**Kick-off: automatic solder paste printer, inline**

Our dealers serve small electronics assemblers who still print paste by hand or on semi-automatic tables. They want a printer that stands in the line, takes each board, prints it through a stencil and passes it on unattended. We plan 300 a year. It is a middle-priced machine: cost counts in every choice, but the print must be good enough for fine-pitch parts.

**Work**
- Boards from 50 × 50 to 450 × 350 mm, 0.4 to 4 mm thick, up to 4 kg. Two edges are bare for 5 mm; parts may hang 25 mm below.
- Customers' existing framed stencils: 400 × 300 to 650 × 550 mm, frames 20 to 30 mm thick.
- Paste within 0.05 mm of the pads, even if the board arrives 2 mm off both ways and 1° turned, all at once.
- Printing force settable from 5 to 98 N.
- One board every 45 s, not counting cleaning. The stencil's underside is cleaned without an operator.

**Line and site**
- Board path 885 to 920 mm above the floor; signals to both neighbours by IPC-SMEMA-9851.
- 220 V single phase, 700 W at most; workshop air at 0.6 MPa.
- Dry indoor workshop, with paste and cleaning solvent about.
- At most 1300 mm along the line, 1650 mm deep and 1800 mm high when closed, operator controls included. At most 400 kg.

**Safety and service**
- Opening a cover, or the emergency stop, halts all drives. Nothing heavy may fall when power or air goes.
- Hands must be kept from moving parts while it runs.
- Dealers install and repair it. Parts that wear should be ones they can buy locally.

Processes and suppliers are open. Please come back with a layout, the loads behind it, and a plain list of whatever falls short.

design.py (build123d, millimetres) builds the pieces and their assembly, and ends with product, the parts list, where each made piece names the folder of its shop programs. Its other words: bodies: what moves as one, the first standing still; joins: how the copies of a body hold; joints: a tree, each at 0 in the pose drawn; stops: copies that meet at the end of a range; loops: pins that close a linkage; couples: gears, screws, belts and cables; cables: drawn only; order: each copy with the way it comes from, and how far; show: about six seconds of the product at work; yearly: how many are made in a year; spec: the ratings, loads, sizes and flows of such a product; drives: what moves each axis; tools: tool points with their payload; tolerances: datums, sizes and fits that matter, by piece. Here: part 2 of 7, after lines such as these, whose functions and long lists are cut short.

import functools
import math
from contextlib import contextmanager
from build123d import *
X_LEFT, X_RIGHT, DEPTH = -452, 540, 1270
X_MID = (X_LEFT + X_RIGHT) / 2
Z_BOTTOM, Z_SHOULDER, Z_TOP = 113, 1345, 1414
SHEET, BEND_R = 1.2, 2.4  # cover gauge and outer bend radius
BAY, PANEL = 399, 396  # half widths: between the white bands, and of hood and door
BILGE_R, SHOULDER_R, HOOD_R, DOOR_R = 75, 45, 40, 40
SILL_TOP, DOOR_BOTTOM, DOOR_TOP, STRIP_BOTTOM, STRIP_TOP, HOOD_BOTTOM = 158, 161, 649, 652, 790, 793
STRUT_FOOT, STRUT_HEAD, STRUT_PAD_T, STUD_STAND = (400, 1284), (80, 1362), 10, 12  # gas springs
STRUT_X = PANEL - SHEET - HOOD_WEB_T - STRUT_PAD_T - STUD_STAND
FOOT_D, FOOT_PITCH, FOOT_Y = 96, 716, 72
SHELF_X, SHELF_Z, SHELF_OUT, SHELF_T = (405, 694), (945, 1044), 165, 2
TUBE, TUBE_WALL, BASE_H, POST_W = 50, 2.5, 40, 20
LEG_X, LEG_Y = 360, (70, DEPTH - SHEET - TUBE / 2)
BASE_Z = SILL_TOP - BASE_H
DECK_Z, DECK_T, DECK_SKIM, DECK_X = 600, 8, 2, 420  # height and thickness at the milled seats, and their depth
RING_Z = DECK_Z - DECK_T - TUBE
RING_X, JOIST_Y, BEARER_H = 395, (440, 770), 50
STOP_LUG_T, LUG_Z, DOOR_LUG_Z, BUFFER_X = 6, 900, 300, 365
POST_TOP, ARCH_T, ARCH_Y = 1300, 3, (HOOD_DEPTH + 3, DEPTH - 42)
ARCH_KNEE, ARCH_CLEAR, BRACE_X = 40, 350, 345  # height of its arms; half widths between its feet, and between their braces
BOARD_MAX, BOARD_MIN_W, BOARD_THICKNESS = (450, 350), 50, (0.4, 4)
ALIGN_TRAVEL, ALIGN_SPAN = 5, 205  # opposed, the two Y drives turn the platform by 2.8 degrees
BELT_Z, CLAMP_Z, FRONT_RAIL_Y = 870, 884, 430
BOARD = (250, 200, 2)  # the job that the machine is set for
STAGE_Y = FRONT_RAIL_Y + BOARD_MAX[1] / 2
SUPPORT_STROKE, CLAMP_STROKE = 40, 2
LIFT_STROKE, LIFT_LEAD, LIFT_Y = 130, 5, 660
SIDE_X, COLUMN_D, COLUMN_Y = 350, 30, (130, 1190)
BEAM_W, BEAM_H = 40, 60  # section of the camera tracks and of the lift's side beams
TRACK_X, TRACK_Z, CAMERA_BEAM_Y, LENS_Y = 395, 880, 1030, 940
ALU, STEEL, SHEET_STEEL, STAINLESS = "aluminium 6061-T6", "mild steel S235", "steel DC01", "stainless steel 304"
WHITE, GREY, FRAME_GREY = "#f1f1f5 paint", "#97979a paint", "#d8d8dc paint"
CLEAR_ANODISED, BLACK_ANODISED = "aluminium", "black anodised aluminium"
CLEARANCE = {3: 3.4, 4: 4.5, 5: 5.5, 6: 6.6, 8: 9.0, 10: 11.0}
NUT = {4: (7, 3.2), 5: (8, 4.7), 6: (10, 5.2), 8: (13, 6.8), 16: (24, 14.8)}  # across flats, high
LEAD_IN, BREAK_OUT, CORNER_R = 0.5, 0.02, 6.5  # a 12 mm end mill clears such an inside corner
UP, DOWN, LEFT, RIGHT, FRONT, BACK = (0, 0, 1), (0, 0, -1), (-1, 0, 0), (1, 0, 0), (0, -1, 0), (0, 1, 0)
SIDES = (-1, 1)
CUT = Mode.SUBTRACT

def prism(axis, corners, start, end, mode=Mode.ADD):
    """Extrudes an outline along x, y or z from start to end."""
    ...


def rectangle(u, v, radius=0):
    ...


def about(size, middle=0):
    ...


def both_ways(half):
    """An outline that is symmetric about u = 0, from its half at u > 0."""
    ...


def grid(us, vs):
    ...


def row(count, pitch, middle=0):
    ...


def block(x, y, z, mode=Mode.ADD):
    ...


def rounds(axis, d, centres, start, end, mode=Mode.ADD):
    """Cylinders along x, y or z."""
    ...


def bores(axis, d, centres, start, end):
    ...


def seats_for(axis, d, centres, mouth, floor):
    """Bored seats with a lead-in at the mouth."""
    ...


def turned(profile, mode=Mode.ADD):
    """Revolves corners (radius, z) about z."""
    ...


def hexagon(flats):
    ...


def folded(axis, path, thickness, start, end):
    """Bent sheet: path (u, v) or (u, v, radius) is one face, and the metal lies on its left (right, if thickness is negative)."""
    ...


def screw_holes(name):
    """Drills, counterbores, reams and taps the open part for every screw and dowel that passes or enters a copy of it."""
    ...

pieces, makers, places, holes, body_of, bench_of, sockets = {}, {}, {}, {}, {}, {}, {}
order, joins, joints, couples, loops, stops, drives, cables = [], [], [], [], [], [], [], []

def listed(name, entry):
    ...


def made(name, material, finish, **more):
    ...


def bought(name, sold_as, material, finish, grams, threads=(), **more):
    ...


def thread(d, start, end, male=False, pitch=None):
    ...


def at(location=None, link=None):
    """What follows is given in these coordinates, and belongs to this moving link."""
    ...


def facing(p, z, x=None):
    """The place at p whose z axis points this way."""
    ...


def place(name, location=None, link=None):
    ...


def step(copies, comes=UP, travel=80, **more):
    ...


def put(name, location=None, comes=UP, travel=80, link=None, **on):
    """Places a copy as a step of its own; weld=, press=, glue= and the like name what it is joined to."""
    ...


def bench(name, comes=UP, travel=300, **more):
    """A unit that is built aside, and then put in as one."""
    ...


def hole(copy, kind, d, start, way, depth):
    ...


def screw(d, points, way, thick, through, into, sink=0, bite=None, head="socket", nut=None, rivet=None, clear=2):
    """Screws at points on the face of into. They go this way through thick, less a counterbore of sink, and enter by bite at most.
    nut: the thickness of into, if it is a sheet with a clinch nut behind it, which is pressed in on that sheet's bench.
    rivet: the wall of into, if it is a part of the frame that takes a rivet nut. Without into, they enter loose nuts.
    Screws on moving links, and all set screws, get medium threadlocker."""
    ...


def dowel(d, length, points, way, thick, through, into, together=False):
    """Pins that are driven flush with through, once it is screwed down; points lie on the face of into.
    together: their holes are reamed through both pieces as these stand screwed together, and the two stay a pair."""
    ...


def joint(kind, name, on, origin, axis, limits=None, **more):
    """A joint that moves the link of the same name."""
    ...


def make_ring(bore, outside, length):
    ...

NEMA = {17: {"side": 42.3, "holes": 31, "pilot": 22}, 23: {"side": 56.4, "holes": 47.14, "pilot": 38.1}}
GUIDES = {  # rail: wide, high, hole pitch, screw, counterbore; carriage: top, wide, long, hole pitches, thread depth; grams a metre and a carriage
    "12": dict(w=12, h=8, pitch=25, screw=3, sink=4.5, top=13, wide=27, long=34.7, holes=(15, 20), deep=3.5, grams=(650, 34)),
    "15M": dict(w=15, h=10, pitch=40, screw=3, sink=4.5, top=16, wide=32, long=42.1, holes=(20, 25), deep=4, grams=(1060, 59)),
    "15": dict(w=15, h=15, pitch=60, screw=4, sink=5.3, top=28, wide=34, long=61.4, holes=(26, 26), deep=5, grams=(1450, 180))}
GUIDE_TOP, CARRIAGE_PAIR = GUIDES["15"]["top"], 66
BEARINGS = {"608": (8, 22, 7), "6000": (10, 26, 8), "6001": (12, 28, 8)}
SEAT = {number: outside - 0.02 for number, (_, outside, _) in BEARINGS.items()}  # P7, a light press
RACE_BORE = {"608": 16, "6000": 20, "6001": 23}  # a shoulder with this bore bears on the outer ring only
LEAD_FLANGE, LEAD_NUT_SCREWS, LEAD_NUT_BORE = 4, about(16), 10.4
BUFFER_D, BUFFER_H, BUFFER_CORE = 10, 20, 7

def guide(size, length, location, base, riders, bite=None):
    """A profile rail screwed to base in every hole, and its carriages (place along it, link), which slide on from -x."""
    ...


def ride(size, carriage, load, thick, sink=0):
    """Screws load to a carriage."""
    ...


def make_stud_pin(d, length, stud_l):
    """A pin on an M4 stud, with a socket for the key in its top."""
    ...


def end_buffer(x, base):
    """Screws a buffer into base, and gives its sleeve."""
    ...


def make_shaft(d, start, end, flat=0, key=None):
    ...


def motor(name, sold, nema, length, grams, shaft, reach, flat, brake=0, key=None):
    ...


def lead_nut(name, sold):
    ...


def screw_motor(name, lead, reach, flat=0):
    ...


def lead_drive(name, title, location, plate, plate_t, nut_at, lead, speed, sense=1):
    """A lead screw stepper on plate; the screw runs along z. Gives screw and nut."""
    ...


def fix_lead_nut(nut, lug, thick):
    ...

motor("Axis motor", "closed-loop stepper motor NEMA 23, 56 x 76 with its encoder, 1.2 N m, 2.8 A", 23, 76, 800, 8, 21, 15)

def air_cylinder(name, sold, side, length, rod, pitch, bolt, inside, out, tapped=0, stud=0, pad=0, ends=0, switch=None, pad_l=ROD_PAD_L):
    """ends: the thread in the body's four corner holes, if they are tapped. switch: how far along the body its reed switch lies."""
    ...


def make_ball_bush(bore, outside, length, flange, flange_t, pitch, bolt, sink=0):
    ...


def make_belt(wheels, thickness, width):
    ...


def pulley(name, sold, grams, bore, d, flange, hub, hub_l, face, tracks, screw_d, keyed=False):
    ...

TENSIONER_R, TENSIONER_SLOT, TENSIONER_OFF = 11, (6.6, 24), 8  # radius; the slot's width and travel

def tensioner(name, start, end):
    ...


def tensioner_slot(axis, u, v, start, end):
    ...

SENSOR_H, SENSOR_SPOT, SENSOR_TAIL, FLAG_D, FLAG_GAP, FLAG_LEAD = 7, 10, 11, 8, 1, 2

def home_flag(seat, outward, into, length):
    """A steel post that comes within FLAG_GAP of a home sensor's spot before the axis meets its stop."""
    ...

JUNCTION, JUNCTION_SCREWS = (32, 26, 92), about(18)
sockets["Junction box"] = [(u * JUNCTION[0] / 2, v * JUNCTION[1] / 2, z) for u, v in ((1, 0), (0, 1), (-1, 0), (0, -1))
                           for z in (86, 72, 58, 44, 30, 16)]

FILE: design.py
@bought("Junction box", "junction block with keyed sockets and push-in air ports", "PA6", "#30343a plastic",
        120, [thread(4, (x, 0, 0), (x, 0, 9)) for x in JUNCTION_SCREWS])
def make_junction_box():
    with BuildPart() as box:
        prism("z", rectangle(about(JUNCTION[0]), about(JUNCTION[1]), 4), 0, JUNCTION[2])
        for x, y, z in sockets["Junction box"]:
            bores("x" if x else "y", 8, [(0, z)], x + y, 0.85 * (x + y))
        bores("z", 4, grid(JUNCTION_SCREWS, [0]), 0, 9)
    return box.part


def junction_box(location, base, thick):
    with at(location):
        box = put("Junction box", travel=60, link=body_of[base])
        sink = 0 if thick <= DECK_T else 20 if thick == BEAM_H else max(thick - 8, 4.5)
        screw(4, [(x, 0, 0) for x in JUNCTION_SCREWS], UP, thick, base, box, sink)


sockets["Home sensor"] = sockets["Paper sensor"] = sockets["Board sensor"] = [(SENSOR_TAIL, 0, SENSOR_H / 2)]


def flat_sensor(spot, outward, along, base, name="Home sensor", **more):
    """spot lies on base, under the sensing spot; the lead leaves toward along."""
    seat = Vector(spot) + Vector(along) * SENSOR_SPOT
    sensor = put(name, facing(seat, outward, along), outward, 20, body_of[base])
    screw(3, [seat], Vector(outward) * -1, SENSOR_H, sensor, base, head="button", **more)


# ================================================================ welded frame
INNER_X = (X_LEFT + SHEET, X_RIGHT - SHEET)  # the side covers lie against the posts
BASE_X = (-398, 2 * X_MID + 398)
BASE_Y = (2 * SHEET + TUBE / 2, DEPTH - 2 * SHEET - TUBE / 2)
FOOT_PLATE, FOOT_PLATE_T = (120, 110), 10
FOOT_PLATE_Z = BASE_Z - FOOT_PLATE_T
LIFT_PLATE_T, LIFT_PLATE_Z = 6, SILL_TOP + BEARER_H + 6
BEARER_Y = about(130, LIFT_Y)
FAN_AT, FAN_PITCH = (0, 330), 105
LUG_Y, FILL_HOSE_AT = LEG_Y[0] - TUBE / 2 + 3, (-250, 150)
HOSE_HOLE, LEADS_HOLE, LEADS_AT = 12, 24, (460, 140)  # for the solvent hose, and for the monitor's leads
BOSS_D, FOOT_BOSS_D, FOOT_BOSS_L, DOOR_LUG_L = 20, 30, 20, 70
DECK_CLAMPS = grid(about(600), (250, 1000))  # holes that hold the deck down while its seats are milled


def box_tube(name):
    """A sawn length of box section along x."""
    length, wide, high, wall = TUBES[name]
    with BuildPart() as tube:
        prism("x", rectangle(about(wide), about(high), 1.5 * wall), *about(length))
        prism("x", rectangle(about(wide - 2 * wall), about(high - 2 * wall), 0.5 * wall), *about(length), CUT)
        screw_holes(name)
    return tube.part


TUBES = {  # length, wide, high, wall
    "Base cross tube": (BASE_X[1] - BASE_X[0], TUBE, BASE_H, TUBE_WALL),
    "Base side tube": (BASE_Y[1] - BASE_Y[0] - TUBE, TUBE, BASE_H, TUBE_WALL),
    "Lift bearer": (2 * LEG_X + TUBE, BASE_H, BEARER_H, 3),
    "Leg": (RING_Z - SILL_TOP, TUBE, TUBE, TUBE_WALL),
    "Ring cross tube": (INNER_X[1] - INNER_X[0], TUBE, TUBE, 2),
    "Ring side tube": (LEG_Y[1] - LEG_Y[0] - TUBE, TUBE, TUBE, 2),
    "Joist": (2 * RING_X - TUBE, TUBE, TUBE, 2),
    "Post": (POST_TOP - RING_Z - TUBE, TUBE, POST_W, 3),
    "Top rail": (LEG_Y[1] - LEG_Y[0] - TUBE, TUBE, POST_W, 2),
    "Left arch brace": (-INNER_X[0] - BRACE_X, ARCH_KNEE, ARCH_KNEE, 2),
    "Right arch brace": (INNER_X[1] - BRACE_X, ARCH_KNEE, ARCH_KNEE, 2)}
WALL = {name: size[3] for name, size in TUBES.items()}


@made("Base cross tube", STEEL, FRAME_GREY)
def make_base_cross_tube():
    return box_tube("Base cross tube")


@made("Base side tube", STEEL, FRAME_GREY)
def make_base_side_tube():
    return box_tube("Base side tube")


@made("Lift bearer", STEEL, FRAME_GREY)
def make_lift_bearer():
    return box_tube("Lift bearer")


@made("Leg", STEEL, FRAME_GREY)
def make_leg():
    return box_tube("Leg")


@made("Ring cross tube", STEEL, FRAME_GREY)
def make_ring_cross_tube():
    return box_tube("Ring cross tube")


@made("Ring side tube", STEEL, FRAME_GREY)
def make_ring_side_tube():
    return box_tube("Ring side tube")


@made("Joist", STEEL, FRAME_GREY)
def make_joist():
    return box_tube("Joist")


@made("Post", STEEL, FRAME_GREY)
def make_post():
    return box_tube("Post")


@made("Top rail", STEEL, FRAME_GREY)
def make_top_rail():
    return box_tube("Top rail")


@made("Foot plate", STEEL, FRAME_GREY)
def make_foot_plate():
    with BuildPart() as plate:
        prism("z", rectangle(about(FOOT_PLATE[0]), (4 - FOOT_Y, FOOT_PLATE[1] + 4 - FOOT_Y), 5), 0, FOOT_PLATE_T)
        bores("z", 17, [(0, 0)], 0, FOOT_PLATE_T)
    return plate.part


@made("Floor pan", SHEET_STEEL, FRAME_GREY)
def make_floor_pan():
    half, front, back = LEG_X - TUBE / 2, BASE_Y[0] + TUBE / 2, BASE_Y[1] - TUBE / 2
    neck, notch = half - 85, 65  # the corners are cut away round the feet
    inlet_r, slots, pitch, slot = 56, 9, 12, 7
    with BuildPart() as pan:
        prism("z", both_ways([(neck, front), (neck, front + notch, 10), (half, front + notch),
                              (half, back - notch), (neck, back - notch, 10), (neck, back)]), 0, SHEET)
        for y in row(slots, pitch):  # the fan's inlet
            prism("z", rectangle(about(2 * math.sqrt(inlet_r ** 2 - y ** 2), FAN_AT[0]), about(slot, FAN_AT[1] + y), slot / 2),
                  0, SHEET, CUT)
        bores("z", HOSE_HOLE, [FILL_HOSE_AT], 0, SHEET)
        screw_holes("Floor pan")
    return pan.part


def deck_seats():
    """Where the alignment stage, the column bushes and the camera posts stand."""
    stage, bush, post, corner = (560, 410), 76, (56, 148), 9
    return [rectangle(about(stage[0]), about(stage[1], STAGE_Y), corner),
            *[rectangle(about(bush, x), about(bush, y), corner) for x, y in grid(about(2 * SIDE_X), COLUMN_Y)],
            *[rectangle(about(post[0], s * (TRACK_X + 7)), about(post[1], y), corner) for s, y in grid(SIDES, POST_Y)]]


@made("Deck", STEEL, FRAME_GREY)
def make_deck():
    """The machine's datum: all its seats are milled to one plane after it is welded to its ring and joists."""
    windows, window_r = [(480, (130, 370)), (340, (500, 710)), (480, (860, 1170))], 30
    with BuildPart() as deck:
        prism("z", rectangle(about(2 * DECK_X), (LEG_Y[0], LEG_Y[1] - 6), 10), -DECK_T, DECK_SKIM)
        for wide, y in windows:
            prism("z", rectangle(about(wide), y, window_r), -DECK_T, DECK_SKIM, CUT)
        bores("z", COLUMN_D + 4, grid(about(2 * SIDE_X), COLUMN_Y), -DECK_T, DECK_SKIM)
        for seat in deck_seats():
            prism("z", seat, 0, DECK_SKIM, CUT)
        screw_holes("Deck")
    return deck.part


@made("Lift plate", STEEL, FRAME_GREY)
def make_lift_plate():
    long, wide, nut_hole = 2 * SIDE_X + 90, 150, 34
    with BuildPart() as plate:
        prism("z", rectangle(about(long), about(wide), 8), -LIFT_PLATE_T, 0)
        bores("z", nut_hole, grid(about(2 * SIDE_X), [0]), -LIFT_PLATE_T, 0)
        bores("z", NEMA[23]["pilot"] + 0.5, [(0, 0)], -LIFT_PLATE_T, 0)
        for s in SIDES:
            tensioner_slot("z", s * LIFT_TENSIONER_X, -s * (LIFT_TENSIONER_Y + TENSIONER_OFF), -LIFT_PLATE_T, 0)
        screw_holes("Lift plate")
    return plate.part


@made("Arch", STEEL, FRAME_GREY)
def make_arch():
    """Spans the two top rails; its flange carries the roof and the hood's hinges."""
    rise, knee, chord, bend = Z_TOP - SHEET - POST_TOP, ARCH_KNEE, 38, 2 * ARCH_T
    clear, side, crown, flange_w = ARCH_CLEAR, PANEL - 5, 352, 40  # clear, side and crown are half widths
    with BuildPart() as arch:
        prism("y", [(INNER_X[0], 0), (-clear, 0), (-clear, rise - chord, 35), (clear, rise - chord, 35), (clear, 0), (INNER_X[1], 0),
                    (INNER_X[1], knee, 5), (side, knee, 5), (side, rise - HOOD_R), (crown, rise - bend),
                    (-crown, rise - bend), (-side, rise - HOOD_R), (-side, knee, 5), (INNER_X[0], knee, 5)], 0, ARCH_T)
        folded("x", [(0, rise - 2 * bend), (0, rise, bend), (flange_w, rise)], -ARCH_T, -crown, crown)
        screw_holes("Arch")
    return arch.part


@made("Left arch brace", STEEL, FRAME_GREY)
def make_left_arch_brace():
    return box_tube("Left arch brace")


@made("Right arch brace", STEEL, FRAME_GREY)
def make_right_arch_brace():
    return box_tube("Right arch brace")


@made("Arch gusset", STEEL, FRAME_GREY)
def make_arch_gusset():
    """Leads the pull of the hood's hinges from the arch's flange into a brace, which takes it to the top rail in torsion."""
    high, wide, relief = Z_TOP - SHEET - ARCH_T - POST_TOP - ARCH_KNEE, 36, 5
    with BuildPart() as gusset:
        prism("x", [(relief, 0), (wide, 0), (wide, high), (relief, high), (0, high - relief), (0, relief)], *about(ARCH_T))
    return gusset.part


def round_boss(name, length, d=BOSS_D):
    with BuildPart() as boss:
        rounds("z", d, [(0, 0)], 0, length)
        screw_holes(name)
    return boss.part


@made("Foot boss", STEEL, FRAME_GREY)
def make_foot_boss():
    return round_boss("Foot boss", FOOT_BOSS_L, FOOT_BOSS_D)


@made("Left strut boss", STEEL, FRAME_GREY)
def make_left_strut_boss():
    return round_boss("Left strut boss", -INNER_X[0] - STRUT_X - STUD_STAND)


@made("Right strut boss", STEEL, FRAME_GREY)
def make_right_strut_boss():
    return round_boss("Right strut boss", INNER_X[1] - STRUT_X - STUD_STAND)


def stop_lug(name, length):
    with BuildPart() as lug:
        prism("y", [(0, -TUBE / 2), (length, -TUBE / 2, 6), (length, TUBE / 2, 6), (0, TUBE / 2)], *about(STOP_LUG_T))
        screw_holes(name)
    return lug.part


@made("Left stop lug", STEEL, FRAME_GREY)
def make_left_stop_lug():
    return stop_lug("Left stop lug", -INNER_X[0] - POST_W - BUFFER_X + 15)


@made("Right stop lug", STEEL, FRAME_GREY)
def make_right_stop_lug():
    return stop_lug("Right stop lug", INNER_X[1] - POST_W - BUFFER_X + 15)


@made("Door lug", STEEL, FRAME_GREY)
def make_door_lug():
    return stop_lug("Door lug", DOOR_LUG_L)


FOOT = "levelling foot 96, M16 x 150"  # winds out 50 more, which sets the belts at 885 to 920


@bought("Foot", FOOT, "steel", "chrome", 740, [thread(16, (0, 0, 40), (0, 0, 190), True)])
def make_foot():
    with BuildPart() as foot:
        turned([(0, 8), (FOOT_D / 2, 8), (FOOT_D / 2, 19, 3), (20, 31, 6), (14, 40), (8, 40), (8, 189), (7, 190), (0, 190)])
    return foot.part


@bought("Foot pad", FOOT, "rubber", "#e8b400 rubber", 60)
def make_foot_pad():
    with BuildPart() as pad:
        turned([(0, 0), (FOOT_D / 2 - 2, 0, 2), (FOOT_D / 2 - 2, 8), (0, 8)])
    return pad.part


def tube(name, centre, along, flat, comes=UP, **on):
    return put(name, facing(centre, flat, along), comes, 150, **on)


HAND = {-1: "Left", 1: "Right"}


def weld_frame():
    """All seams are MIG fillets. Ring, joists and deck are welded first, as a table that the router takes; its seats are milled and drilled,
    and it is then clamped on them in the frame's jig, welded to legs and posts, and masked when the frame is painted."""
    f, mid_y, base, ring = {}, sum(LEG_Y) / 2, BASE_Z + BASE_H / 2, RING_Z + TUBE / 2
    f["cross"] = [tube("Base cross tube", (X_MID, BASE_Y[0], base), RIGHT, UP)]
    sides = [tube("Base side tube", (s * LEG_X, DEPTH / 2, base), BACK, UP, weld=f["cross"][0]) for s in SIDES]
    f["cross"].append(tube("Base cross tube", (X_MID, BASE_Y[1], base), RIGHT, UP, weld=sides))
    f["feet"] = [put("Foot plate", Pos(X_MID + s * FOOT_PITCH / 2, y, FOOT_PLATE_Z) * Rot(0, 0, 180 * k),
                     DOWN, weld=[f["cross"][k], sides[s > 0]])
                 for s in SIDES for k, y in enumerate((FOOT_Y, DEPTH - FOOT_Y))]
    f["foot bosses"] = [put("Foot boss", Pos(places[plate].position + Vector(UP) * FOOT_PLATE_T), weld=plate) for plate in f["feet"]]
    f["base sides"] = sides
    f["pan"] = put("Floor pan", Pos(0, 0, BASE_Z + 5), weld=sides + f["cross"])
    f["bearers"] = [tube("Lift bearer", (0, y, SILL_TOP + BEARER_H / 2), RIGHT, UP, weld=sides) for y in BEARER_Y]
    f["legs"] = {(s, k): tube("Leg", (s * LEG_X, y, (SILL_TOP + RING_Z) / 2), UP, RIGHT, weld=f["cross"][1] if k else sides[s > 0])
                 for s in SIDES for k, y in enumerate(LEG_Y)}
    f["door lug"] = put("Door lug", Pos(TUBE / 2 - LEG_X, LUG_Y + STOP_LUG_T / 2, DOOR_LUG_Z), RIGHT, weld=f["legs"][-1, 0])
    with bench("deck table", UP, 150):
        cross = f["ring cross"] = [tube("Ring cross tube", (X_MID, LEG_Y[0], ring), RIGHT, UP)]
        f["ring"] = [tube("Ring side tube", (s * RING_X, mid_y, ring), BACK, UP, weld=cross[0]) for s in SIDES]
        cross.append(tube("Ring cross tube", (X_MID, LEG_Y[1], ring), RIGHT, UP, weld=f["ring"]))
        f["joists"] = [tube("Joist", (0, y, ring), RIGHT, UP, weld=f["ring"]) for y in JOIST_Y]
        f["deck"] = put("Deck", Pos(0, 0, DECK_Z), weld=cross + f["ring"] + f["joists"])
    joins.extend([cross[k], leg, "weld"] for (_, k), leg in f["legs"].items())
    for x, y in DECK_CLAMPS:
        hole(f["deck"], "plain", CLEARANCE[6], Vector(x, y, DECK_Z + DECK_SKIM), Vector(DOWN), DECK_T + DECK_SKIM)
    f["posts"], f["rails"], f["bosses"], f["lugs"] = {}, {}, {}, {}
    for s, x in zip(SIDES, INNER_X):
        x -= s * POST_W / 2
        f["posts"][s] = [tube("Post", (x, y, (RING_Z + TUBE + POST_TOP) / 2), UP, (s, 0, 0), weld=c) for y, c in zip(LEG_Y, cross)]
        f["rails"][s] = tube("Top rail", (x, mid_y, POST_TOP - TUBE / 2), BACK, (s, 0, 0), weld=f["posts"][s])
        seat = Vector(x + s * POST_W / 2, *STRUT_FOOT)  # the boss passes both walls, which take its moment as a couple
        for face, way in ((seat, Vector(-s, 0, 0)), (seat - Vector(s * POST_W, 0, 0), Vector(s, 0, 0))):
            hole(f["rails"][s], "plain", BOSS_D, face, way, WALL["Top rail"])
        f["bosses"][s] = put(f"{HAND[s]} strut boss", facing(seat, (-s, 0, 0)), (-s, 0, 0), weld=f["rails"][s])
        f["lugs"][s] = put(f"{HAND[s]} stop lug", Pos(x - s * POST_W / 2, LUG_Y + STOP_LUG_T / 2, LUG_Z) * Rot(0, 0, 180 * (s > 0)),
                           (-s, 0, 0), weld=f["posts"][s][0])
    f["arches"] = [put("Arch", Pos(0, y, POST_TOP), weld=[f["posts"][s][1] if k else f["rails"][s] for s in SIDES])
                   for k, y in enumerate(ARCH_Y)]
    behind = ARCH_Y[0] + ARCH_T
    for s, x in zip(SIDES, INNER_X):
        brace = tube(f"{HAND[s]} arch brace", ((x + s * BRACE_X) / 2, behind + ARCH_KNEE / 2, POST_TOP + ARCH_KNEE / 2),
                     RIGHT, UP, BACK, weld=[f["rails"][s], f["arches"][0]])
        put("Arch gusset", Pos(s * (ARCH_CLEAR + ARCH_T / 2), behind, POST_TOP + ARCH_KNEE), BACK, weld=[brace, f["arches"][0]])
    return f


def fit_feet(f):
    """The front right foot is set first and has no lock nut; the other three are levelled to it and locked."""
    for boss in f["foot bosses"]:
        x, y, _ = places[boss].position
        with at(Pos(x, y, 0)):
            hole(boss, "tap", 16, Vector(0, 0, BASE_Z), Vector(UP), FOOT_BOSS_L)
            with bench("foot", DOWN, 100):
                step([place("Foot"), place("Foot pad")])
                if x < 0 or y > FOOT_Y + 1:
                    put("Nut M16", Pos(0, 0, FOOT_PLATE_Z - NUT[16][1]), UP, 115)


# ================================================================ alignment stage
# Two Y drives and one X drive each push a pivot of the platform; each pivot floats on a cross guide, and four balls bear the weight.
STAGE_T, SADDLE_T, ALIGN_SCREW_Z, ALIGN_SCREW_SIDE, ALIGN_LEAD = 12, 10, 23, 46, 2
SADDLE_Z = GUIDES["15M"]["top"]
PIVOT_Z = SADDLE_Z + SADDLE_T + GUIDES["12"]["top"]
PLATFORM_Z, PLATFORM_T, PIVOT_LIP, PAD_OUT = DECK_Z + 62, 15, 3, 3
PLATFORM_TOP = PLATFORM_Z + PLATFORM_T
PIVOTS, SUPPORTS, PAD_D, PAD_T = row(3, ALIGN_SPAN / 2), grid(about(400), about(320)), 50, 5
ALIGN_MOTOR_AT, MOTOR_PLATE_W, MOTOR_PLATE_T, PIVOT_FLANGE_T = -46, 44, 12, 5
ALIGN_FLAG = (-10, -24)
ALIGN_DRIVES = ((PIVOTS[1], 0, "align x", "platform y"), (PIVOTS[0], 90, "align y left", "left cross slide"),
                (PIVOTS[2], -90, "align y right", "right cross slide"))
screw_motor("Align motor", ALIGN_LEAD, 65)


@made("Stage base", ALU, BLACK_ANODISED)
def make_stage_base():
    long, wide, window, window_pitch = 450, 390, (150, 75), 255
    with BuildPart() as base:
        prism("z", rectangle(about(long), about(wide), 12), -STAGE_T, 0)
        for y in about(window_pitch):
            prism("z", rectangle(about(window[0]), about(window[1], y), 15), -STAGE_T, 0, CUT)
        screw_holes("Stage base")
    return base.part


@made("Saddle", ALU, BLACK_ANODISED)
def make_saddle():
    """Rides along x on its carriage, with the cross guide on top and a lug for the nut."""
    half_long, half_wide, corner = 16, 33, 3.5
    lug_z, lug_h, lug_end = ALIGN_SCREW_Z - SADDLE_Z, 24, ALIGN_SCREW_SIDE + 13
    with BuildPart() as saddle:
        prism("z", both_ways([(half_long, -half_wide, 3), (half_long, half_wide, 3), (SADDLE_T / 2, half_wide, corner),
                              (SADDLE_T / 2, ALIGN_SCREW_SIDE)]), 0, SADDLE_T)
        block(about(SADDLE_T), (half_wide + corner, lug_end), about(lug_h, lug_z))
        bores("x", LEAD_NUT_BORE, [(ALIGN_SCREW_SIDE, lug_z)], *about(SADDLE_T))
        screw_holes("Saddle")
    return saddle.part


@made("Align motor plate", ALU, BLACK_ANODISED)
def make_align_motor_plate():
    with BuildPart() as plate:
        prism("x", both_ways([(MOTOR_PLATE_W / 2, -ALIGN_SCREW_Z), (MOTOR_PLATE_W / 2, MOTOR_PLATE_W / 2, 3)]), 0, MOTOR_PLATE_T)
        bores("x", NEMA[17]["pilot"] + 0.2, [(0, 0)], 0, MOTOR_PLATE_T)  # NEMA 17 pilot
        screw_holes("Align motor plate")
    return plate.part


PIVOT_SHOULDER = PLATFORM_Z + PIVOT_LIP - DECK_Z - STAGE_T - PIVOT_Z


@made("Pivot", "steel C45", "blackened steel")
def make_pivot():
    flange, neck, journal = 17, 7, BEARINGS["6000"][0] / 2  # radii
    top = PIVOT_SHOULDER + BEARINGS["6000"][2] - 0.2
    with BuildPart() as pivot:
        turned([(0, 0), (flange, 0), (flange, PIVOT_FLANGE_T), (neck, PIVOT_FLANGE_T), (neck, PIVOT_SHOULDER), (journal, PIVOT_SHOULDER),
                (journal, top - LEAD_IN), (journal - LEAD_IN, top), (0, top)])
        screw_holes("Pivot")
    return pivot.part


bought("Pivot washer", "large washer M5, 15 x 1.2", "steel", "zinc steel", 1.5)(lambda: make_ring(5.3, 15, 1.2))
BALL_UNIT_UP = 8  # each is wound up until it bears, and locked by its nut
BALL_UNIT_H = PLATFORM_Z - PAD_OUT - DECK_Z - STAGE_T - BALL_UNIT_UP


@bought("Ball support", "ball transfer unit, 19 mm ball, 600 N, M8 stud", "steel", "zinc steel", 150,
        [thread(8, (0, 0, 0), (0, 0, -18), True)])
def make_ball_support():
    with BuildPart() as support:
        turned([(0, -18), (4, -18), (4, 0), (12, 0), (12, 14), (15, 14), (15, BALL_UNIT_H - 8),
                (10, BALL_UNIT_H - 4), (0, BALL_UNIT_H - 4)])
        prism("z", hexagon(24), 0, 12)
        with Locations((0, 0, BALL_UNIT_H - 9.5)):
            Sphere(9.5)
    return support.part


@made("Wear pad", "tool steel O1", "ground steel")
def make_wear_pad():
    with BuildPart() as pad:
        rounds("z", PAD_D, [(0, 0)], 0, PAD_T)
        chamfer(pad.edges().filter_by(GeomType.CIRCLE), LEAD_IN)
    return pad.part

def build_stage(f):
    """Gives the three pivots."""
    pivots = []
    with at(Pos(0, STAGE_Y, DECK_Z + STAGE_T)):
        with bench("alignment stage", UP, 100):
            base = put("Stage base")
            for x, turn, name, cross in ALIGN_DRIVES:
                sense = -1 if turn < 0 else 1
                with at(Pos(x, 0, 0) * Rot(0, 0, turn)):
                    carriage, = guide("15M", 52, None, base, [(0, name)])
                    flat_sensor((ALIGN_FLAG[0] - ALIGN_TRAVEL, ALIGN_FLAG[1], 0), UP, LEFT, base)
                    with bench("saddle", UP, 80):
                        saddle = put("Saddle", Pos(0, 0, SADDLE_Z), link=name)
                        home_flag((*ALIGN_FLAG, SADDLE_Z), DOWN, saddle, SADDLE_Z - SENSOR_H - FLAG_GAP)
                    ride("15M", carriage, saddle, SADDLE_T, 3.5)
                    plate = put("Align motor plate", Pos(ALIGN_MOTOR_AT, ALIGN_SCREW_SIDE, ALIGN_SCREW_Z))
                    screw(4, [(ALIGN_MOTOR_AT + MOTOR_PLATE_T / 2, y, 0) for y in about(16, ALIGN_SCREW_SIDE)],
                          UP, STAGE_T, base, plate, 5, 7)
                    seat = facing((ALIGN_MOTOR_AT, ALIGN_SCREW_SIDE, ALIGN_SCREW_Z), RIGHT, UP)
                    fix_lead_nut(lead_drive(name, "Align motor", seat, plate, MOTOR_PLATE_T, -5 - ALIGN_MOTOR_AT, ALIGN_LEAD, 10, sense)[1],
                                 saddle, SADDLE_T)
                    for s in SIDES:
                        buffer = end_buffer(s * (ALIGN_TRAVEL + (GUIDES["15M"]["long"] + BUFFER_D) / 2), base)
                        stops.append({"joint": name, "at": s * sense * ALIGN_TRAVEL, "between": [carriage, buffer]})
                    floater, = guide("12", 60, Pos(0, 0, SADDLE_Z + SADDLE_T) * Rot(0, 0, 90), saddle, [(0, cross)])
                    pivots.append(put("Pivot", Pos(0, 0, PIVOT_Z), link=cross))
                    ride("12", floater, pivots[-1], PIVOT_FLANGE_T)
                joint("slide", name, "frame", (x, 0, SADDLE_Z), BACK if turn else RIGHT, about(2 * ALIGN_TRAVEL))
                joint("slide", cross, name, (x, 0, PIVOT_Z), RIGHT if turn else BACK)
            for x, y in SUPPORTS:
                hole(base, "tap", 8, Vector(x, y, 0), Vector(DOWN), STAGE_T)
                with bench("ball support", UP, 30):
                    put("Ball support", Pos(x, y, BALL_UNIT_UP))
                    put("Nut M8", Pos(x, y, 0), DOWN, 20)
        screw(6, [(x, y - STAGE_Y, -STAGE_T) for x, y in grid(about(260), (JOIST_Y[0] - 10, JOIST_Y[1] + 10))],
              DOWN, STAGE_T, base, f["deck"], 7, DECK_T - 1)
        dowel(6, 20, [(s * 160, s * 175, -STAGE_T) for s in SIDES], DOWN, STAGE_T, base, f["deck"])
    centre = PLATFORM_Z + 7
    joint("hinge", "platform", "platform y", (0, STAGE_Y, centre), UP)
    loops.extend({"between": [cross, "platform"], "at": [x, STAGE_Y, centre], "axis": list(UP)}
                 for x, cross in ((PIVOTS[0], "left cross slide"), (PIVOTS[2], "right cross slide")))
    return sorted(pivots, key=lambda pivot: places[pivot].position.X)


# ================================================================ platform, support lift and conveyor
STAND_X, STAND_W, STAND_T, WIDTH_SCREW_Z, WIDTH_LEAD, WIDTH_END_Y = 270, 44, 16, 735, 4, 850
RAIL_T, RAIL_X, RAIL_Z, STAND_TOP, STAND_SCREW_Z = 10, (X_LEFT + 8, X_RIGHT - 8), (845, 873.5), 868, 853
STAND_FOOT_W, STAND_FOOT_L, STAND_FOOT_T, WIDTH_FLAG_X = 64, 38, 8, -26
WEDGE_TOE, WEDGE_FOOT_T, SLIDING_WEDGE_T = 62, 12, 15
REAR_RAIL_Y = FRONT_RAIL_Y + BOARD[1]
WIDTH_RANGE = (BOARD_MIN_W - BOARD[1], BOARD_MAX[1] + 2 - BOARD[1])  # the rails stand a little wider than the board
FRONT_STAND_Y, REAR_STAND_Y = FRONT_RAIL_Y - RAIL_T - STAND_T, REAR_RAIL_Y + RAIL_T
WHEEL_R, BELT_T, BELT_W, BELT_MOTOR = 10, 1, 4, (420, 800)
STRIP_L, STRIP_H, EDGE_MARGIN = RAIL_X[1] - RAIL_X[0] - 52, 10, 5
IDLER_Z = BELT_Z - BELT_T - WHEEL_R
SNUB = 2 * WHEEL_R + BELT_T
BELT_WHEELS = [(RAIL_X[0] + 12, IDLER_Z, WHEEL_R), (BELT_MOTOR[0] - SNUB, IDLER_Z - SNUB, -SNUB + WHEEL_R), (*BELT_MOTOR, WHEEL_R),
               (BELT_MOTOR[0] + SNUB, IDLER_Z - SNUB, -SNUB + WHEEL_R), (RAIL_X[1] - 12, IDLER_Z, WHEEL_R)]
CLAMP_L, CLAMP_BAR, CLAMP_STRIP_T, CLAMP_PIN_X, CLAMP_PIN_Z = 324, 16, 10, 120, 858
CLAMP_BUSH_D, CLAMP_SLOT = 10, (10, 8.06)  # the slot's length and height, for a pin of 7.98
CLAMP_CYLINDER_L, BOARD_SENSOR_X = 40, (RAIL_X[0] + 26, RAIL_X[1] - 26)
CLAMP_BAR_L, CLAMP_W, CLAMP_SCREW_IN = BOARD_MAX[0] + 10, 25, 18
CLAMP_END_L = (CLAMP_BAR_L - CLAMP_L) / 2
RAIL_LEAD_IN = (12, 3, 5)  # long, deep and high; IPC-SMEMA-9851 asks for 3 at 30 degrees or less
CHEEK_X, CHEEK_T, WEDGE_Y, WEDGE_Z = 203, 12, (535, 675), 718
CARRIER_X, CARRIER_Z, CARRIER_T = CHEEK_X - GUIDES["15M"]["top"], 762, 10
TABLE, TABLE_Z, TABLE_T, TABLE_SKIN, PIN_H = (450, 342), 780, 10, 2, 50
MAGNET_D, MAGNET_H, SUPPORT_SCREWS = 15, 4, 34
TABLE_Y = FRONT_RAIL_Y + 6 + TABLE[1] / 2
TABLE_POSTS, TABLE_BUSH_L, POST_STOP_T = grid(about(270), about(190, TABLE_Y)), 30, 3
TABLE_POST_L = TABLE_Z - CARRIER_Z + TABLE_BUSH_L + SUPPORT_STROKE
EDGE_BLOCK, EDGE_BLOCK_IN, EDGE_MAGNETS = (240, 26), EDGE_MARGIN + 2, about(160)  # long and wide; from a rail's face
SLOPE = Vector(0, -1, 1).normalized()
THICKNESS_RANGE = tuple(round((BOARD[2] - t) * math.sqrt(2), 2) for t in BOARD_THICKNESS[::-1])
KNOB_NUT, KNOB_SEAT, LUG_W, LUG_T = Vector(0, 468, 722), Vector(0, 418, 772), 30, 12
WIDTH_PULLEY_Y, WIDTH_PULLEY_R, WIDTH_TENSIONER_X = FRONT_STAND_Y - 0.5, 9.3, -200
WIDTH_TENSIONER_DOWN = 33  # it runs inside the belt, and takes up the 10 that lets the belt over the flanges
WIDTH_SCREW_L = WIDTH_END_Y + MOTOR_PLATE_T - round(WIDTH_PULLEY_Y - 16.5)


@made("Platform", ALU, BLACK_ANODISED)
def make_platform():
    long, span = 2 * STAND_X + STAND_W + 10, (FRONT_STAND_Y - 7 - STAGE_Y, WIDTH_END_Y + 20 - STAGE_Y)
    window_l, windows = 320, ((-160, -45), (45, 225))
    with BuildPart() as platform:
        prism("z", rectangle(about(long), span, 10), 0, PLATFORM_T)
        for y in windows:
            prism("z", rectangle(about(window_l), y, 20), 0, PLATFORM_T, CUT)
        bores("z", RACE_BORE["6000"], grid(PIVOTS, [0]), 0, PLATFORM_T)
        seats_for("z", SEAT["6000"], grid(PIVOTS, [0]), PLATFORM_T, PIVOT_LIP)
        bores("z", PAD_D + 0.1, SUPPORTS, 0, PAD_T - PAD_OUT)
        screw_holes("Platform")
    return platform.part


@made("Front stand", ALU, BLACK_ANODISED)
def make_front_stand():
    with BuildPart() as stand:
        block(about(STAND_W), (0, STAND_T), (0, STAND_TOP - PLATFORM_TOP))
        bores("y", RACE_BORE["608"], [(0, WIDTH_SCREW_Z - PLATFORM_TOP)], 0, STAND_T)
        seats_for("y", SEAT["608"], [(0, WIDTH_SCREW_Z - PLATFORM_TOP)], 0, BEARINGS["608"][2])
        screw_holes("Front stand")
    return stand.part


@made("Rear stand", ALU, BLACK_ANODISED)
def make_rear_stand():
    foot = PLATFORM_TOP + GUIDE_TOP
    with BuildPart() as stand:
        prism("y", both_ways([(STAND_FOOT_W / 2, 0), (STAND_FOOT_W / 2, STAND_FOOT_T), (STAND_W / 2, STAND_FOOT_T, CORNER_R),
                              (STAND_W / 2, STAND_TOP - foot)]), *about(STAND_T))
        block(about(STAND_FOOT_W), about(STAND_FOOT_L), (0, STAND_FOOT_T))
        bores("y", LEAD_NUT_BORE, [(0, WIDTH_SCREW_Z - foot)], *about(STAND_T))
        screw_holes("Rear stand")
    return stand.part


WIDTH_PLATE = both_ways([(MOTOR_PLATE_W / 2, PLATFORM_TOP - WIDTH_SCREW_Z), (MOTOR_PLATE_W / 2, MOTOR_PLATE_W / 2, 3)])


@made("Width motor plate", ALU, BLACK_ANODISED)
def make_width_motor_plate():
    with BuildPart() as plate:
        prism("y", WIDTH_PLATE, 0, MOTOR_PLATE_T)
        bores("y", NEMA[17]["pilot"] + 0.2, [(0, 0)], 0, MOTOR_PLATE_T)  # NEMA 17 pilot
        screw_holes("Width motor plate")
    return plate.part


@made("Width end plate", ALU, BLACK_ANODISED)
def make_width_end_plate():
    """A collar on the screw keeps the bearing against the shoulder."""
    with BuildPart() as plate:
        prism("y", WIDTH_PLATE, 0, MOTOR_PLATE_T)
        bores("y", RACE_BORE["608"], [(0, 0)], 0, MOTOR_PLATE_T)
        seats_for("y", SEAT["608"], [(0, 0)], MOTOR_PLATE_T, MOTOR_PLATE_T - BEARINGS["608"][2])
        screw_holes("Width end plate")
    return plate.part


@made("Tensioner bracket", SHEET_STEEL, "zinc steel")
def make_tensioner_bracket():
    middle, wide, foot = WIDTH_SCREW_Z - WIDTH_TENSIONER_DOWN + TENSIONER_OFF - PLATFORM_TOP, 34, 28
    with BuildPart() as bracket:
        folded("x", [(0, middle + 22), (0, 0, 2 * SHELF_T), (foot, 0)], SHELF_T, *about(wide))
        tensioner_slot("y", 0, middle, 0, SHELF_T)
        screw_holes("Tensioner bracket")
    return bracket.part


screw_motor("Width motor", WIDTH_LEAD, WIDTH_SCREW_L, 12)
WIDTH_SCREW = f"lead screw and nut Tr8 x {WIDTH_LEAD}, {WIDTH_SCREW_L + 9} long"
bought("Width screw", WIDTH_SCREW, "stainless steel", "stainless steel", 160)(lambda: make_shaft(8, -9, WIDTH_SCREW_L, 16))
lead_nut("Width nut", WIDTH_SCREW)
pulley("Width pulley", "timing pulley GT2, 30 teeth, bore 8, for 6 mm belt", 11, 8, 2 * WIDTH_PULLEY_R, 23, 14.5, 7, 7, 1, 3)
bought("Width belt", "timing belt GT2, 6 wide, endless, 1150 long", "rubber", "black rubber", 9, flexible=True)(
    lambda: make_belt([(-STAND_X, 0, WIDTH_PULLEY_R), (WIDTH_TENSIONER_X, -WIDTH_TENSIONER_DOWN, TENSIONER_R),
                       (STAND_X, 0, WIDTH_PULLEY_R)], 1, 6))
tensioner("Width tensioner", 2, 10)


@made("Fixed wedge", ALU, CLEAR_ANODISED)
def make_fixed_wedge():
    """Carries two guides at 45 degrees."""
    half = (WEDGE_Y[1] - WEDGE_Y[0]) / 2
    toe, body, knee, high = half + WEDGE_TOE, half + 40, 40, CARRIER_Z - 10 - PLATFORM_TOP
    with BuildPart() as wedge:
        prism("x", [(-toe, 0), (toe, 0), (toe, WEDGE_FOOT_T), (body, WEDGE_FOOT_T, CORNER_R), (body, knee), (body - (high - knee), high),
                    (-body, high, 4), (-body, WEDGE_FOOT_T, CORNER_R), (-toe, WEDGE_FOOT_T)], *about(CHEEK_T))
        screw_holes("Fixed wedge")
    return wedge.part


@made("Sliding wedge", ALU, CLEAR_ANODISED)
def make_sliding_wedge():
    half = (WEDGE_Y[1] - WEDGE_Y[0]) / 2
    front, back, top, bottom, nose = -half - 60, half + 30, CARRIER_Z - WEDGE_Z, -26, 12
    with BuildPart() as wedge:
        prism("x", [(front, top), (front, top - nose), (front + top - nose - bottom, bottom, 4), (back, bottom, 4), (back, top)],
              *about(SLIDING_WEDGE_T))
        screw_holes("Sliding wedge")
    return wedge.part


@made("Carrier", ALU, CLEAR_ANODISED)
def make_carrier():
    wide, window, window_pitch, rod_hole = 270, (60, 200), 150, 14
    with BuildPart() as carrier:
        prism("z", rectangle(about(2 * CARRIER_X), about(wide), 6), 0, CARRIER_T)
        for x in about(window_pitch):
            prism("z", rectangle(about(window[0], x), about(window[1]), 15), 0, CARRIER_T, CUT)
        bores("z", rod_hole, [(0, 0), *[(x, y - TABLE_Y) for x, y in TABLE_POSTS]], 0, CARRIER_T)
        screw_holes("Carrier")
    return carrier.part


@made("Thickness lug", ALU, CLEAR_ANODISED)
def make_thickness_lug():
    top, reach, back, skew = CARRIER_Z - KNOB_NUT.Z, 10, 32, LUG_T / math.sqrt(2)
    with BuildPart() as lug:
        prism("x", [(reach, top), (reach, reach, CORNER_R), (-reach, -reach), (skew - reach, -skew - reach),
                    (back, back - 2 * skew), (back, top)], *about(LUG_W))
        with Locations(facing((0, 0, 0), SLOPE)):
            Cylinder(LEAD_NUT_BORE / 2, 2.5 * LUG_T, mode=CUT)
        screw_holes("Thickness lug")
    return lug.part


@made("Knob bracket", ALU, CLEAR_ANODISED)
def make_knob_bracket():
    foot, front, back, reach, skew, bush = PLATFORM_TOP - KNOB_SEAT.Z, -20, -4, 10, 7, 10
    with BuildPart() as bracket:
        prism("x", [(front, foot), (back, foot), (back, back - 2 * skew, CORNER_R), (reach + skew, reach - skew),
                    (reach, reach), (front, front)], *about(LUG_W))
        with Locations(facing((0, 0, 0), SLOPE)):
            Cylinder(bush / 2, 20.2, mode=CUT)
        screw_holes("Knob bracket")
    return bracket.part


KNOB_SCREW = "lead screw and nut Tr8 x 2, 120 long"
bought("Thickness screw", KNOB_SCREW, "stainless steel", "stainless steel", 41)(lambda: make_shaft(8, -100, 20, 18))
lead_nut("Thickness nut", KNOB_SCREW)
for long in (8, 15):  # wrapped bushes, sold oversize for an H7 bore
    bought(f"Bush 8 x {long}", f"plain bush 8 x 10 x {long}, PTFE-lined", "bronze", "bronze",
           long / 4)(functools.partial(make_ring, 8.04, 10.03, long))


def make_collar(bore, outside, length):
    with BuildPart() as collar:
        turned(rectangle((bore / 2, outside / 2), (0, length)))
        bores("y", 4, [(0, length / 2)], 0, outside / 2)
    return collar.part


bought("Collar 8", "set collar DIN 705 8 x 16 x 8", "steel", "blackened steel", 9,
       [thread(4, (0, 4, 4), (0, 8, 4))])(lambda: make_collar(8, 16, 8))


@made("Thickness knob", ALU, CLEAR_ANODISED)
def make_thickness_knob():
    bore, hub, rim, hub_l, long = 4, 10, 16, 11, 22  # bore, hub and rim are radii
    with BuildPart() as knob:
        turned([(bore, 0), (hub, 0), (hub, hub_l), (rim, hub_l), (rim, long - 1), (rim - 1, long), (bore, long)])
        screw_holes("Thickness knob")
    return knob.part


# It has 5 of stroke to spare, and so holds all four posts against their stops with 400 N beyond the table's weight.
SUPPORT_CYLINDER = (f"thin air cylinder SDA 32 x {SUPPORT_STROKE + 5}, double-acting, with reed switch "
                    "and pilot-operated check valve with hand release")
air_cylinder("Support cylinder", SUPPORT_CYLINDER, 44, 69.5, 12, SUPPORT_SCREWS, 6, 63, TABLE_Z - CARRIER_Z, tapped=6, ends=6, switch=-18)
HOLDING_D, HOLDING_L, HOLDING_INLET = 12, 32, (-20, 10)
sockets["Holding valve"] = [(HOLDING_INLET[0], 0, HOLDING_INLET[1]), (0, 0, HOLDING_L)]  # inlet, pilot


@bought("Holding valve", SUPPORT_CYLINDER, "brass", "nickel", 25)
def make_holding_valve():
    """Sits in the cylinder's lower port, and opens when the upper one has air.
    With the hood open and the air dumped, the table stays up, and the knob can be set against the clamps."""
    with BuildPart() as valve:
        turned([(0, -4), (2.1, -4), (2.1, 0), (HOLDING_D / 2, 0), (HOLDING_D / 2, HOLDING_L, 1), (0, HOLDING_L)])
        rounds("x", 11, [(0, HOLDING_INLET[1])], HOLDING_INLET[0], 0)
    return valve.part


bought("Table bush", "flanged linear ball bush LMK12", "steel", "nickel", 75)(lambda: make_ball_bush(12, 21, TABLE_BUSH_L, 32, 6, 22.6, 4.5))


def make_guide_shaft(d, length, tapped, ends):
    with BuildPart() as shaft:
        turned([(0, 0), (d / 2 - 0.8, 0), (d / 2, 0.8), (d / 2, length - 0.8), (d / 2 - 0.8, length), (0, length)])
        for z in ends:
            bores("z", tapped, [(0, 0)], *z)
    return shaft.part


bought("Table post", f"hardened shaft 12 h6 x {TABLE_POST_L}, ground to length, ends tapped M6", "steel", "chrome", 72,
       [thread(6, (0, 0, 0), (0, 0, 14)), thread(6, (0, 0, TABLE_POST_L), (0, 0, TABLE_POST_L - 14))])(
    lambda: make_guide_shaft(12, TABLE_POST_L, 6, [(0, 14), (TABLE_POST_L - 14, TABLE_POST_L)]))
bought("Post stop", "hardened thick washer 6.4 x 17 x 3", "steel", "blackened steel", 4.6)(lambda: make_ring(6.4, 17, POST_STOP_T))


@made("Support table", ALU, CLEAR_ANODISED)
def make_support_table():
    with BuildPart() as table:
        prism("z", rectangle(*map(about, TABLE), 8), 0, TABLE_T)
        screw_holes("Support table")
    return table.part


@made("Table skin", SHEET_STEEL, "nickel")
def make_table_skin():
    """Steel, for the magnets of the support pins; the table's screws come out through its holes."""
    with BuildPart() as skin:
        prism("z", rectangle(*map(about, TABLE), 8), 0, TABLE_SKIN)
        bores("z", 14, [(0, 0), *[(x, y - TABLE_Y) for x, y in TABLE_POSTS]], 0, TABLE_SKIN)
    return skin.part


@made("Support pin", ALU, CLEAR_ANODISED)
def make_support_pin():
    foot, foot_h, stem, tip = 13, 10, 4, 2  # foot, stem and tip are radii
    with BuildPart() as pin:
        turned([(0, 0), (foot, 0), (foot, foot_h), (stem, foot_h + 5), (stem, PIN_H - 3), (tip, PIN_H), (0, PIN_H)])
        bores("z", MAGNET_D + 0.5, [(0, 0)], 0, MAGNET_H)
    return pin.part


@made("Support block", ALU, CLEAR_ANODISED)
def make_support_block():
    """As high as the pins; it rises beside a belt, and bears the board along its edge."""
    (long, wide), land, foot_h = EDGE_BLOCK, 8, 20
    with BuildPart() as bearer:
        prism("x", [(0, 0), (wide, 0), (wide, foot_h), (land, foot_h), (land, PIN_H), (0, PIN_H)], *about(long))
        bores("z", MAGNET_D + 0.5, grid(EDGE_MAGNETS, [wide / 2]), 0, MAGNET_H)
    return bearer.part


@listed("Pin magnet", {"bought": "MAGNET 15x4"})
def make_pin_magnet():
    with BuildPart() as magnet:
        rounds("z", MAGNET_D, [(0, 0)], 0, MAGNET_H)
    return magnet.part


@made("Conveyor rail", ALU, BLACK_ANODISED)
def make_conveyor_rail():
    """One flat piece serves in front and behind; the motor hangs on its tab."""
    (left, right), tab_z = about(68, BELT_MOTOR[0]), BELT_MOTOR[1] - 24
    long, deep, high = RAIL_LEAD_IN
    with BuildPart() as rail:
        prism("y", [(RAIL_X[0], RAIL_Z[0], 3), (left, RAIL_Z[0], 8), (left, tab_z, 6), (right, tab_z, 6),
                    (right, RAIL_Z[0], 8), (RAIL_X[1], RAIL_Z[0], 3),
                    (RAIL_X[1], RAIL_Z[1]), (RAIL_X[0], RAIL_Z[1])], 0, RAIL_T)
        for (x, inward), (y, across) in grid(list(zip(RAIL_X, (1, -1))), ((0, 1), (RAIL_T, -1))):
            prism("z", [(x, y), (x + inward * long, y), (x, y + across * deep)], RAIL_Z[1] - high, RAIL_Z[1], CUT)
        bores("y", NEMA[17]["pilot"] + 0.2, [BELT_MOTOR], 0, RAIL_T)  # NEMA 17 pilot
        screw_holes("Conveyor rail")
    return rail.part


@made("Belt strip", ALU, "hard anodised aluminium")
def make_belt_strip():
    with BuildPart() as strip:
        block(about(STRIP_L), about(EDGE_MARGIN), (-STRIP_H, 0))
        screw_holes("Belt strip")
    return strip.part


@made("Belt pulley", ALU, CLEAR_ANODISED)
def make_belt_pulley():
    bore, flange, hub, face, long = 2.5, WHEEL_R + 2, 7, BELT_W + 1, 13  # bore, flange and hub are radii
    with BuildPart() as wheel:
        turned([(bore, 0), (WHEEL_R, 0), (WHEEL_R, face), (flange, face), (flange, face + 1), (hub, face + 1), (hub, long), (bore, long)])
        screw_holes("Belt pulley")
    return wheel.part


IDLER = "belt idler 20 x 5, one flange, with ball bearing, M4 stud"  # all of it lies within the board's edge margin
IDLER_GAP, IDLER_STUD_L, BELT_GAP = 0.3, 8, 0.4  # the gaps: from the rail's face to the wheel, and to the belt
bought("Idler hub", IDLER, "steel", "bright steel", 3,
       [thread(4, (0, 0, 0), (0, 0, -IDLER_STUD_L), True)])(lambda: make_stud_pin(9, EDGE_MARGIN, IDLER_STUD_L))


@bought("Idler wheel", IDLER, "steel", "bright steel", 8)
def make_idler_wheel():
    """The flange keeps the belt on, and stays below the board."""
    flange, face, wide = WHEEL_R + 0.7, BELT_W + 0.2, EDGE_MARGIN - IDLER_GAP
    with BuildPart() as wheel:
        turned([(4.55, 0), (WHEEL_R, 0), (WHEEL_R, face), (flange, face), (flange, wide), (4.55, wide)])
    return wheel.part


# Its path round all five wheels is 2070 long: 1% of stretch is its tension.
bought("Conveyor belt", "antistatic flat belt 4 x 1 with a polyester ply, 4 N/mm at 1%, endless, 2050 long", "TPU",
       "#1f7a4a rubber", 10, flexible=True)(lambda: make_belt(BELT_WHEELS, BELT_T, BELT_W))
motor("Belt motor", "stepper motor NEMA 17, 42 x 40, 0.42 N m, 1.7 A", 17, 40, 270, 5, 24, 15)


def clamp_bar(name, moving):
    with BuildPart() as bar:
        block(about(CLAMP_BAR_L), (0, CLAMP_BAR), (RAIL_Z[0] - CLAMP_PIN_Z, CLAMP_Z - CLAMP_STRIP_T - CLAMP_PIN_Z))
        if moving:
            seats_for("y", CLAMP_BUSH_D, [(-CLAMP_PIN_X, 0)], CLAMP_BAR, 0)
            prism("y", rectangle(about(CLAMP_SLOT[0], CLAMP_PIN_X), about(CLAMP_SLOT[1]), CLAMP_SLOT[1] / 2), 0, CLAMP_BAR, CUT)
            bores("y", 8, [(0, 0)], 0, CLAMP_BAR)
        screw_holes(name)
    return bar.part


@made("Fixed clamp bar", ALU, BLACK_ANODISED)
def make_fixed_clamp_bar():
    return clamp_bar("Fixed clamp bar", False)


@made("Moving clamp bar", ALU, "black hard anodised aluminium")
def make_moving_clamp_bar():
    """A bush locates it on the left pin. The right pin runs in a greased slot, which keeps it level and takes up the pins' distance."""
    return clamp_bar("Moving clamp bar", True)


def clamp_strip(name, length):
    """Grips the board's edge at y = 0; its top is level with the board and carries the stencil."""
    with BuildPart() as strip:
        block(about(length), (0, CLAMP_W), (-CLAMP_STRIP_T, 0))
        screw_holes(name)
    return strip.part


@made("Clamp strip", STAINLESS, "stainless steel")
def make_clamp_strip():
    return clamp_strip("Clamp strip", CLAMP_L)


@made("Clamp strip end", STAINLESS, "stainless steel")
def make_clamp_strip_end():
    """Carries the strip on past the longest board; it comes off for frames under 530 wide, whose ledges come down here."""
    return clamp_strip("Clamp strip end", CLAMP_END_L)


def make_shoulder_screw(shoulder):
    with BuildPart() as pin:
        turned([(0, -9), (3, -9), (3, 0), (3.99, 0), (3.99, shoulder), (6.5, shoulder), (6.5, shoulder + 5.5), (0, shoulder + 5.5)])
        prism("z", hexagon(4), shoulder + 2, shoulder + 5.5, CUT)
    return pin.part


def shoulder_screw(name, shoulder):
    bought(name, f"shoulder screw 8 x {shoulder}, M6", "steel", "blackened steel", round(7 + 0.4 * shoulder),
           [thread(6, (0, 0, 0), (0, 0, -9), True)])(lambda: make_shoulder_screw(shoulder))


shoulder_screw("Clamp pin", CLAMP_BAR + CLAMP_STROKE)
# Its own regulator sets the grip, from 4 N for a board of 0.4 up to 43 N.
air_cylinder("Clamp cylinder", "compact air cylinder 12 x 5, single-acting, pulls, spring return, with reed switch", 27.5,
             CLAMP_CYLINDER_L, 6, 16, 3.3, 20, CLAMP_BAR + CLAMP_STROKE, stud=5, switch=-20)


@made("Sensor bracket", SHEET_STEEL, "zinc steel")
def make_sensor_bracket():
    high, out, wide = 54, 34, 24
    with BuildPart() as bracket:
        folded("x", [(-SHELF_T, high), (-SHELF_T, 0, 2 * SHELF_T), (out, 0)], SHELF_T, *about(wide))
        screw_holes("Sensor bracket")
    return bracket.part


@bought("Photo sensor", "photoelectric sensor 24 V, NPN, background suppression set to 35 mm", "PBT",
        "black plastic", 10, [thread(3, (x, 0, 0), (x, 0, 6)) for x in about(12)])
def make_photo_sensor():
    with BuildPart() as sensor:
        prism("z", rectangle(about(20), about(11), 1), 0, 26)
        rounds("z", 6, grid(about(8), [0]), 26, 26.5)
        bores("z", 3, grid(about(12), [0]), 0, 6)
    return sensor.part


sockets["Photo sensor"] = [(0, 5.5, 12)]
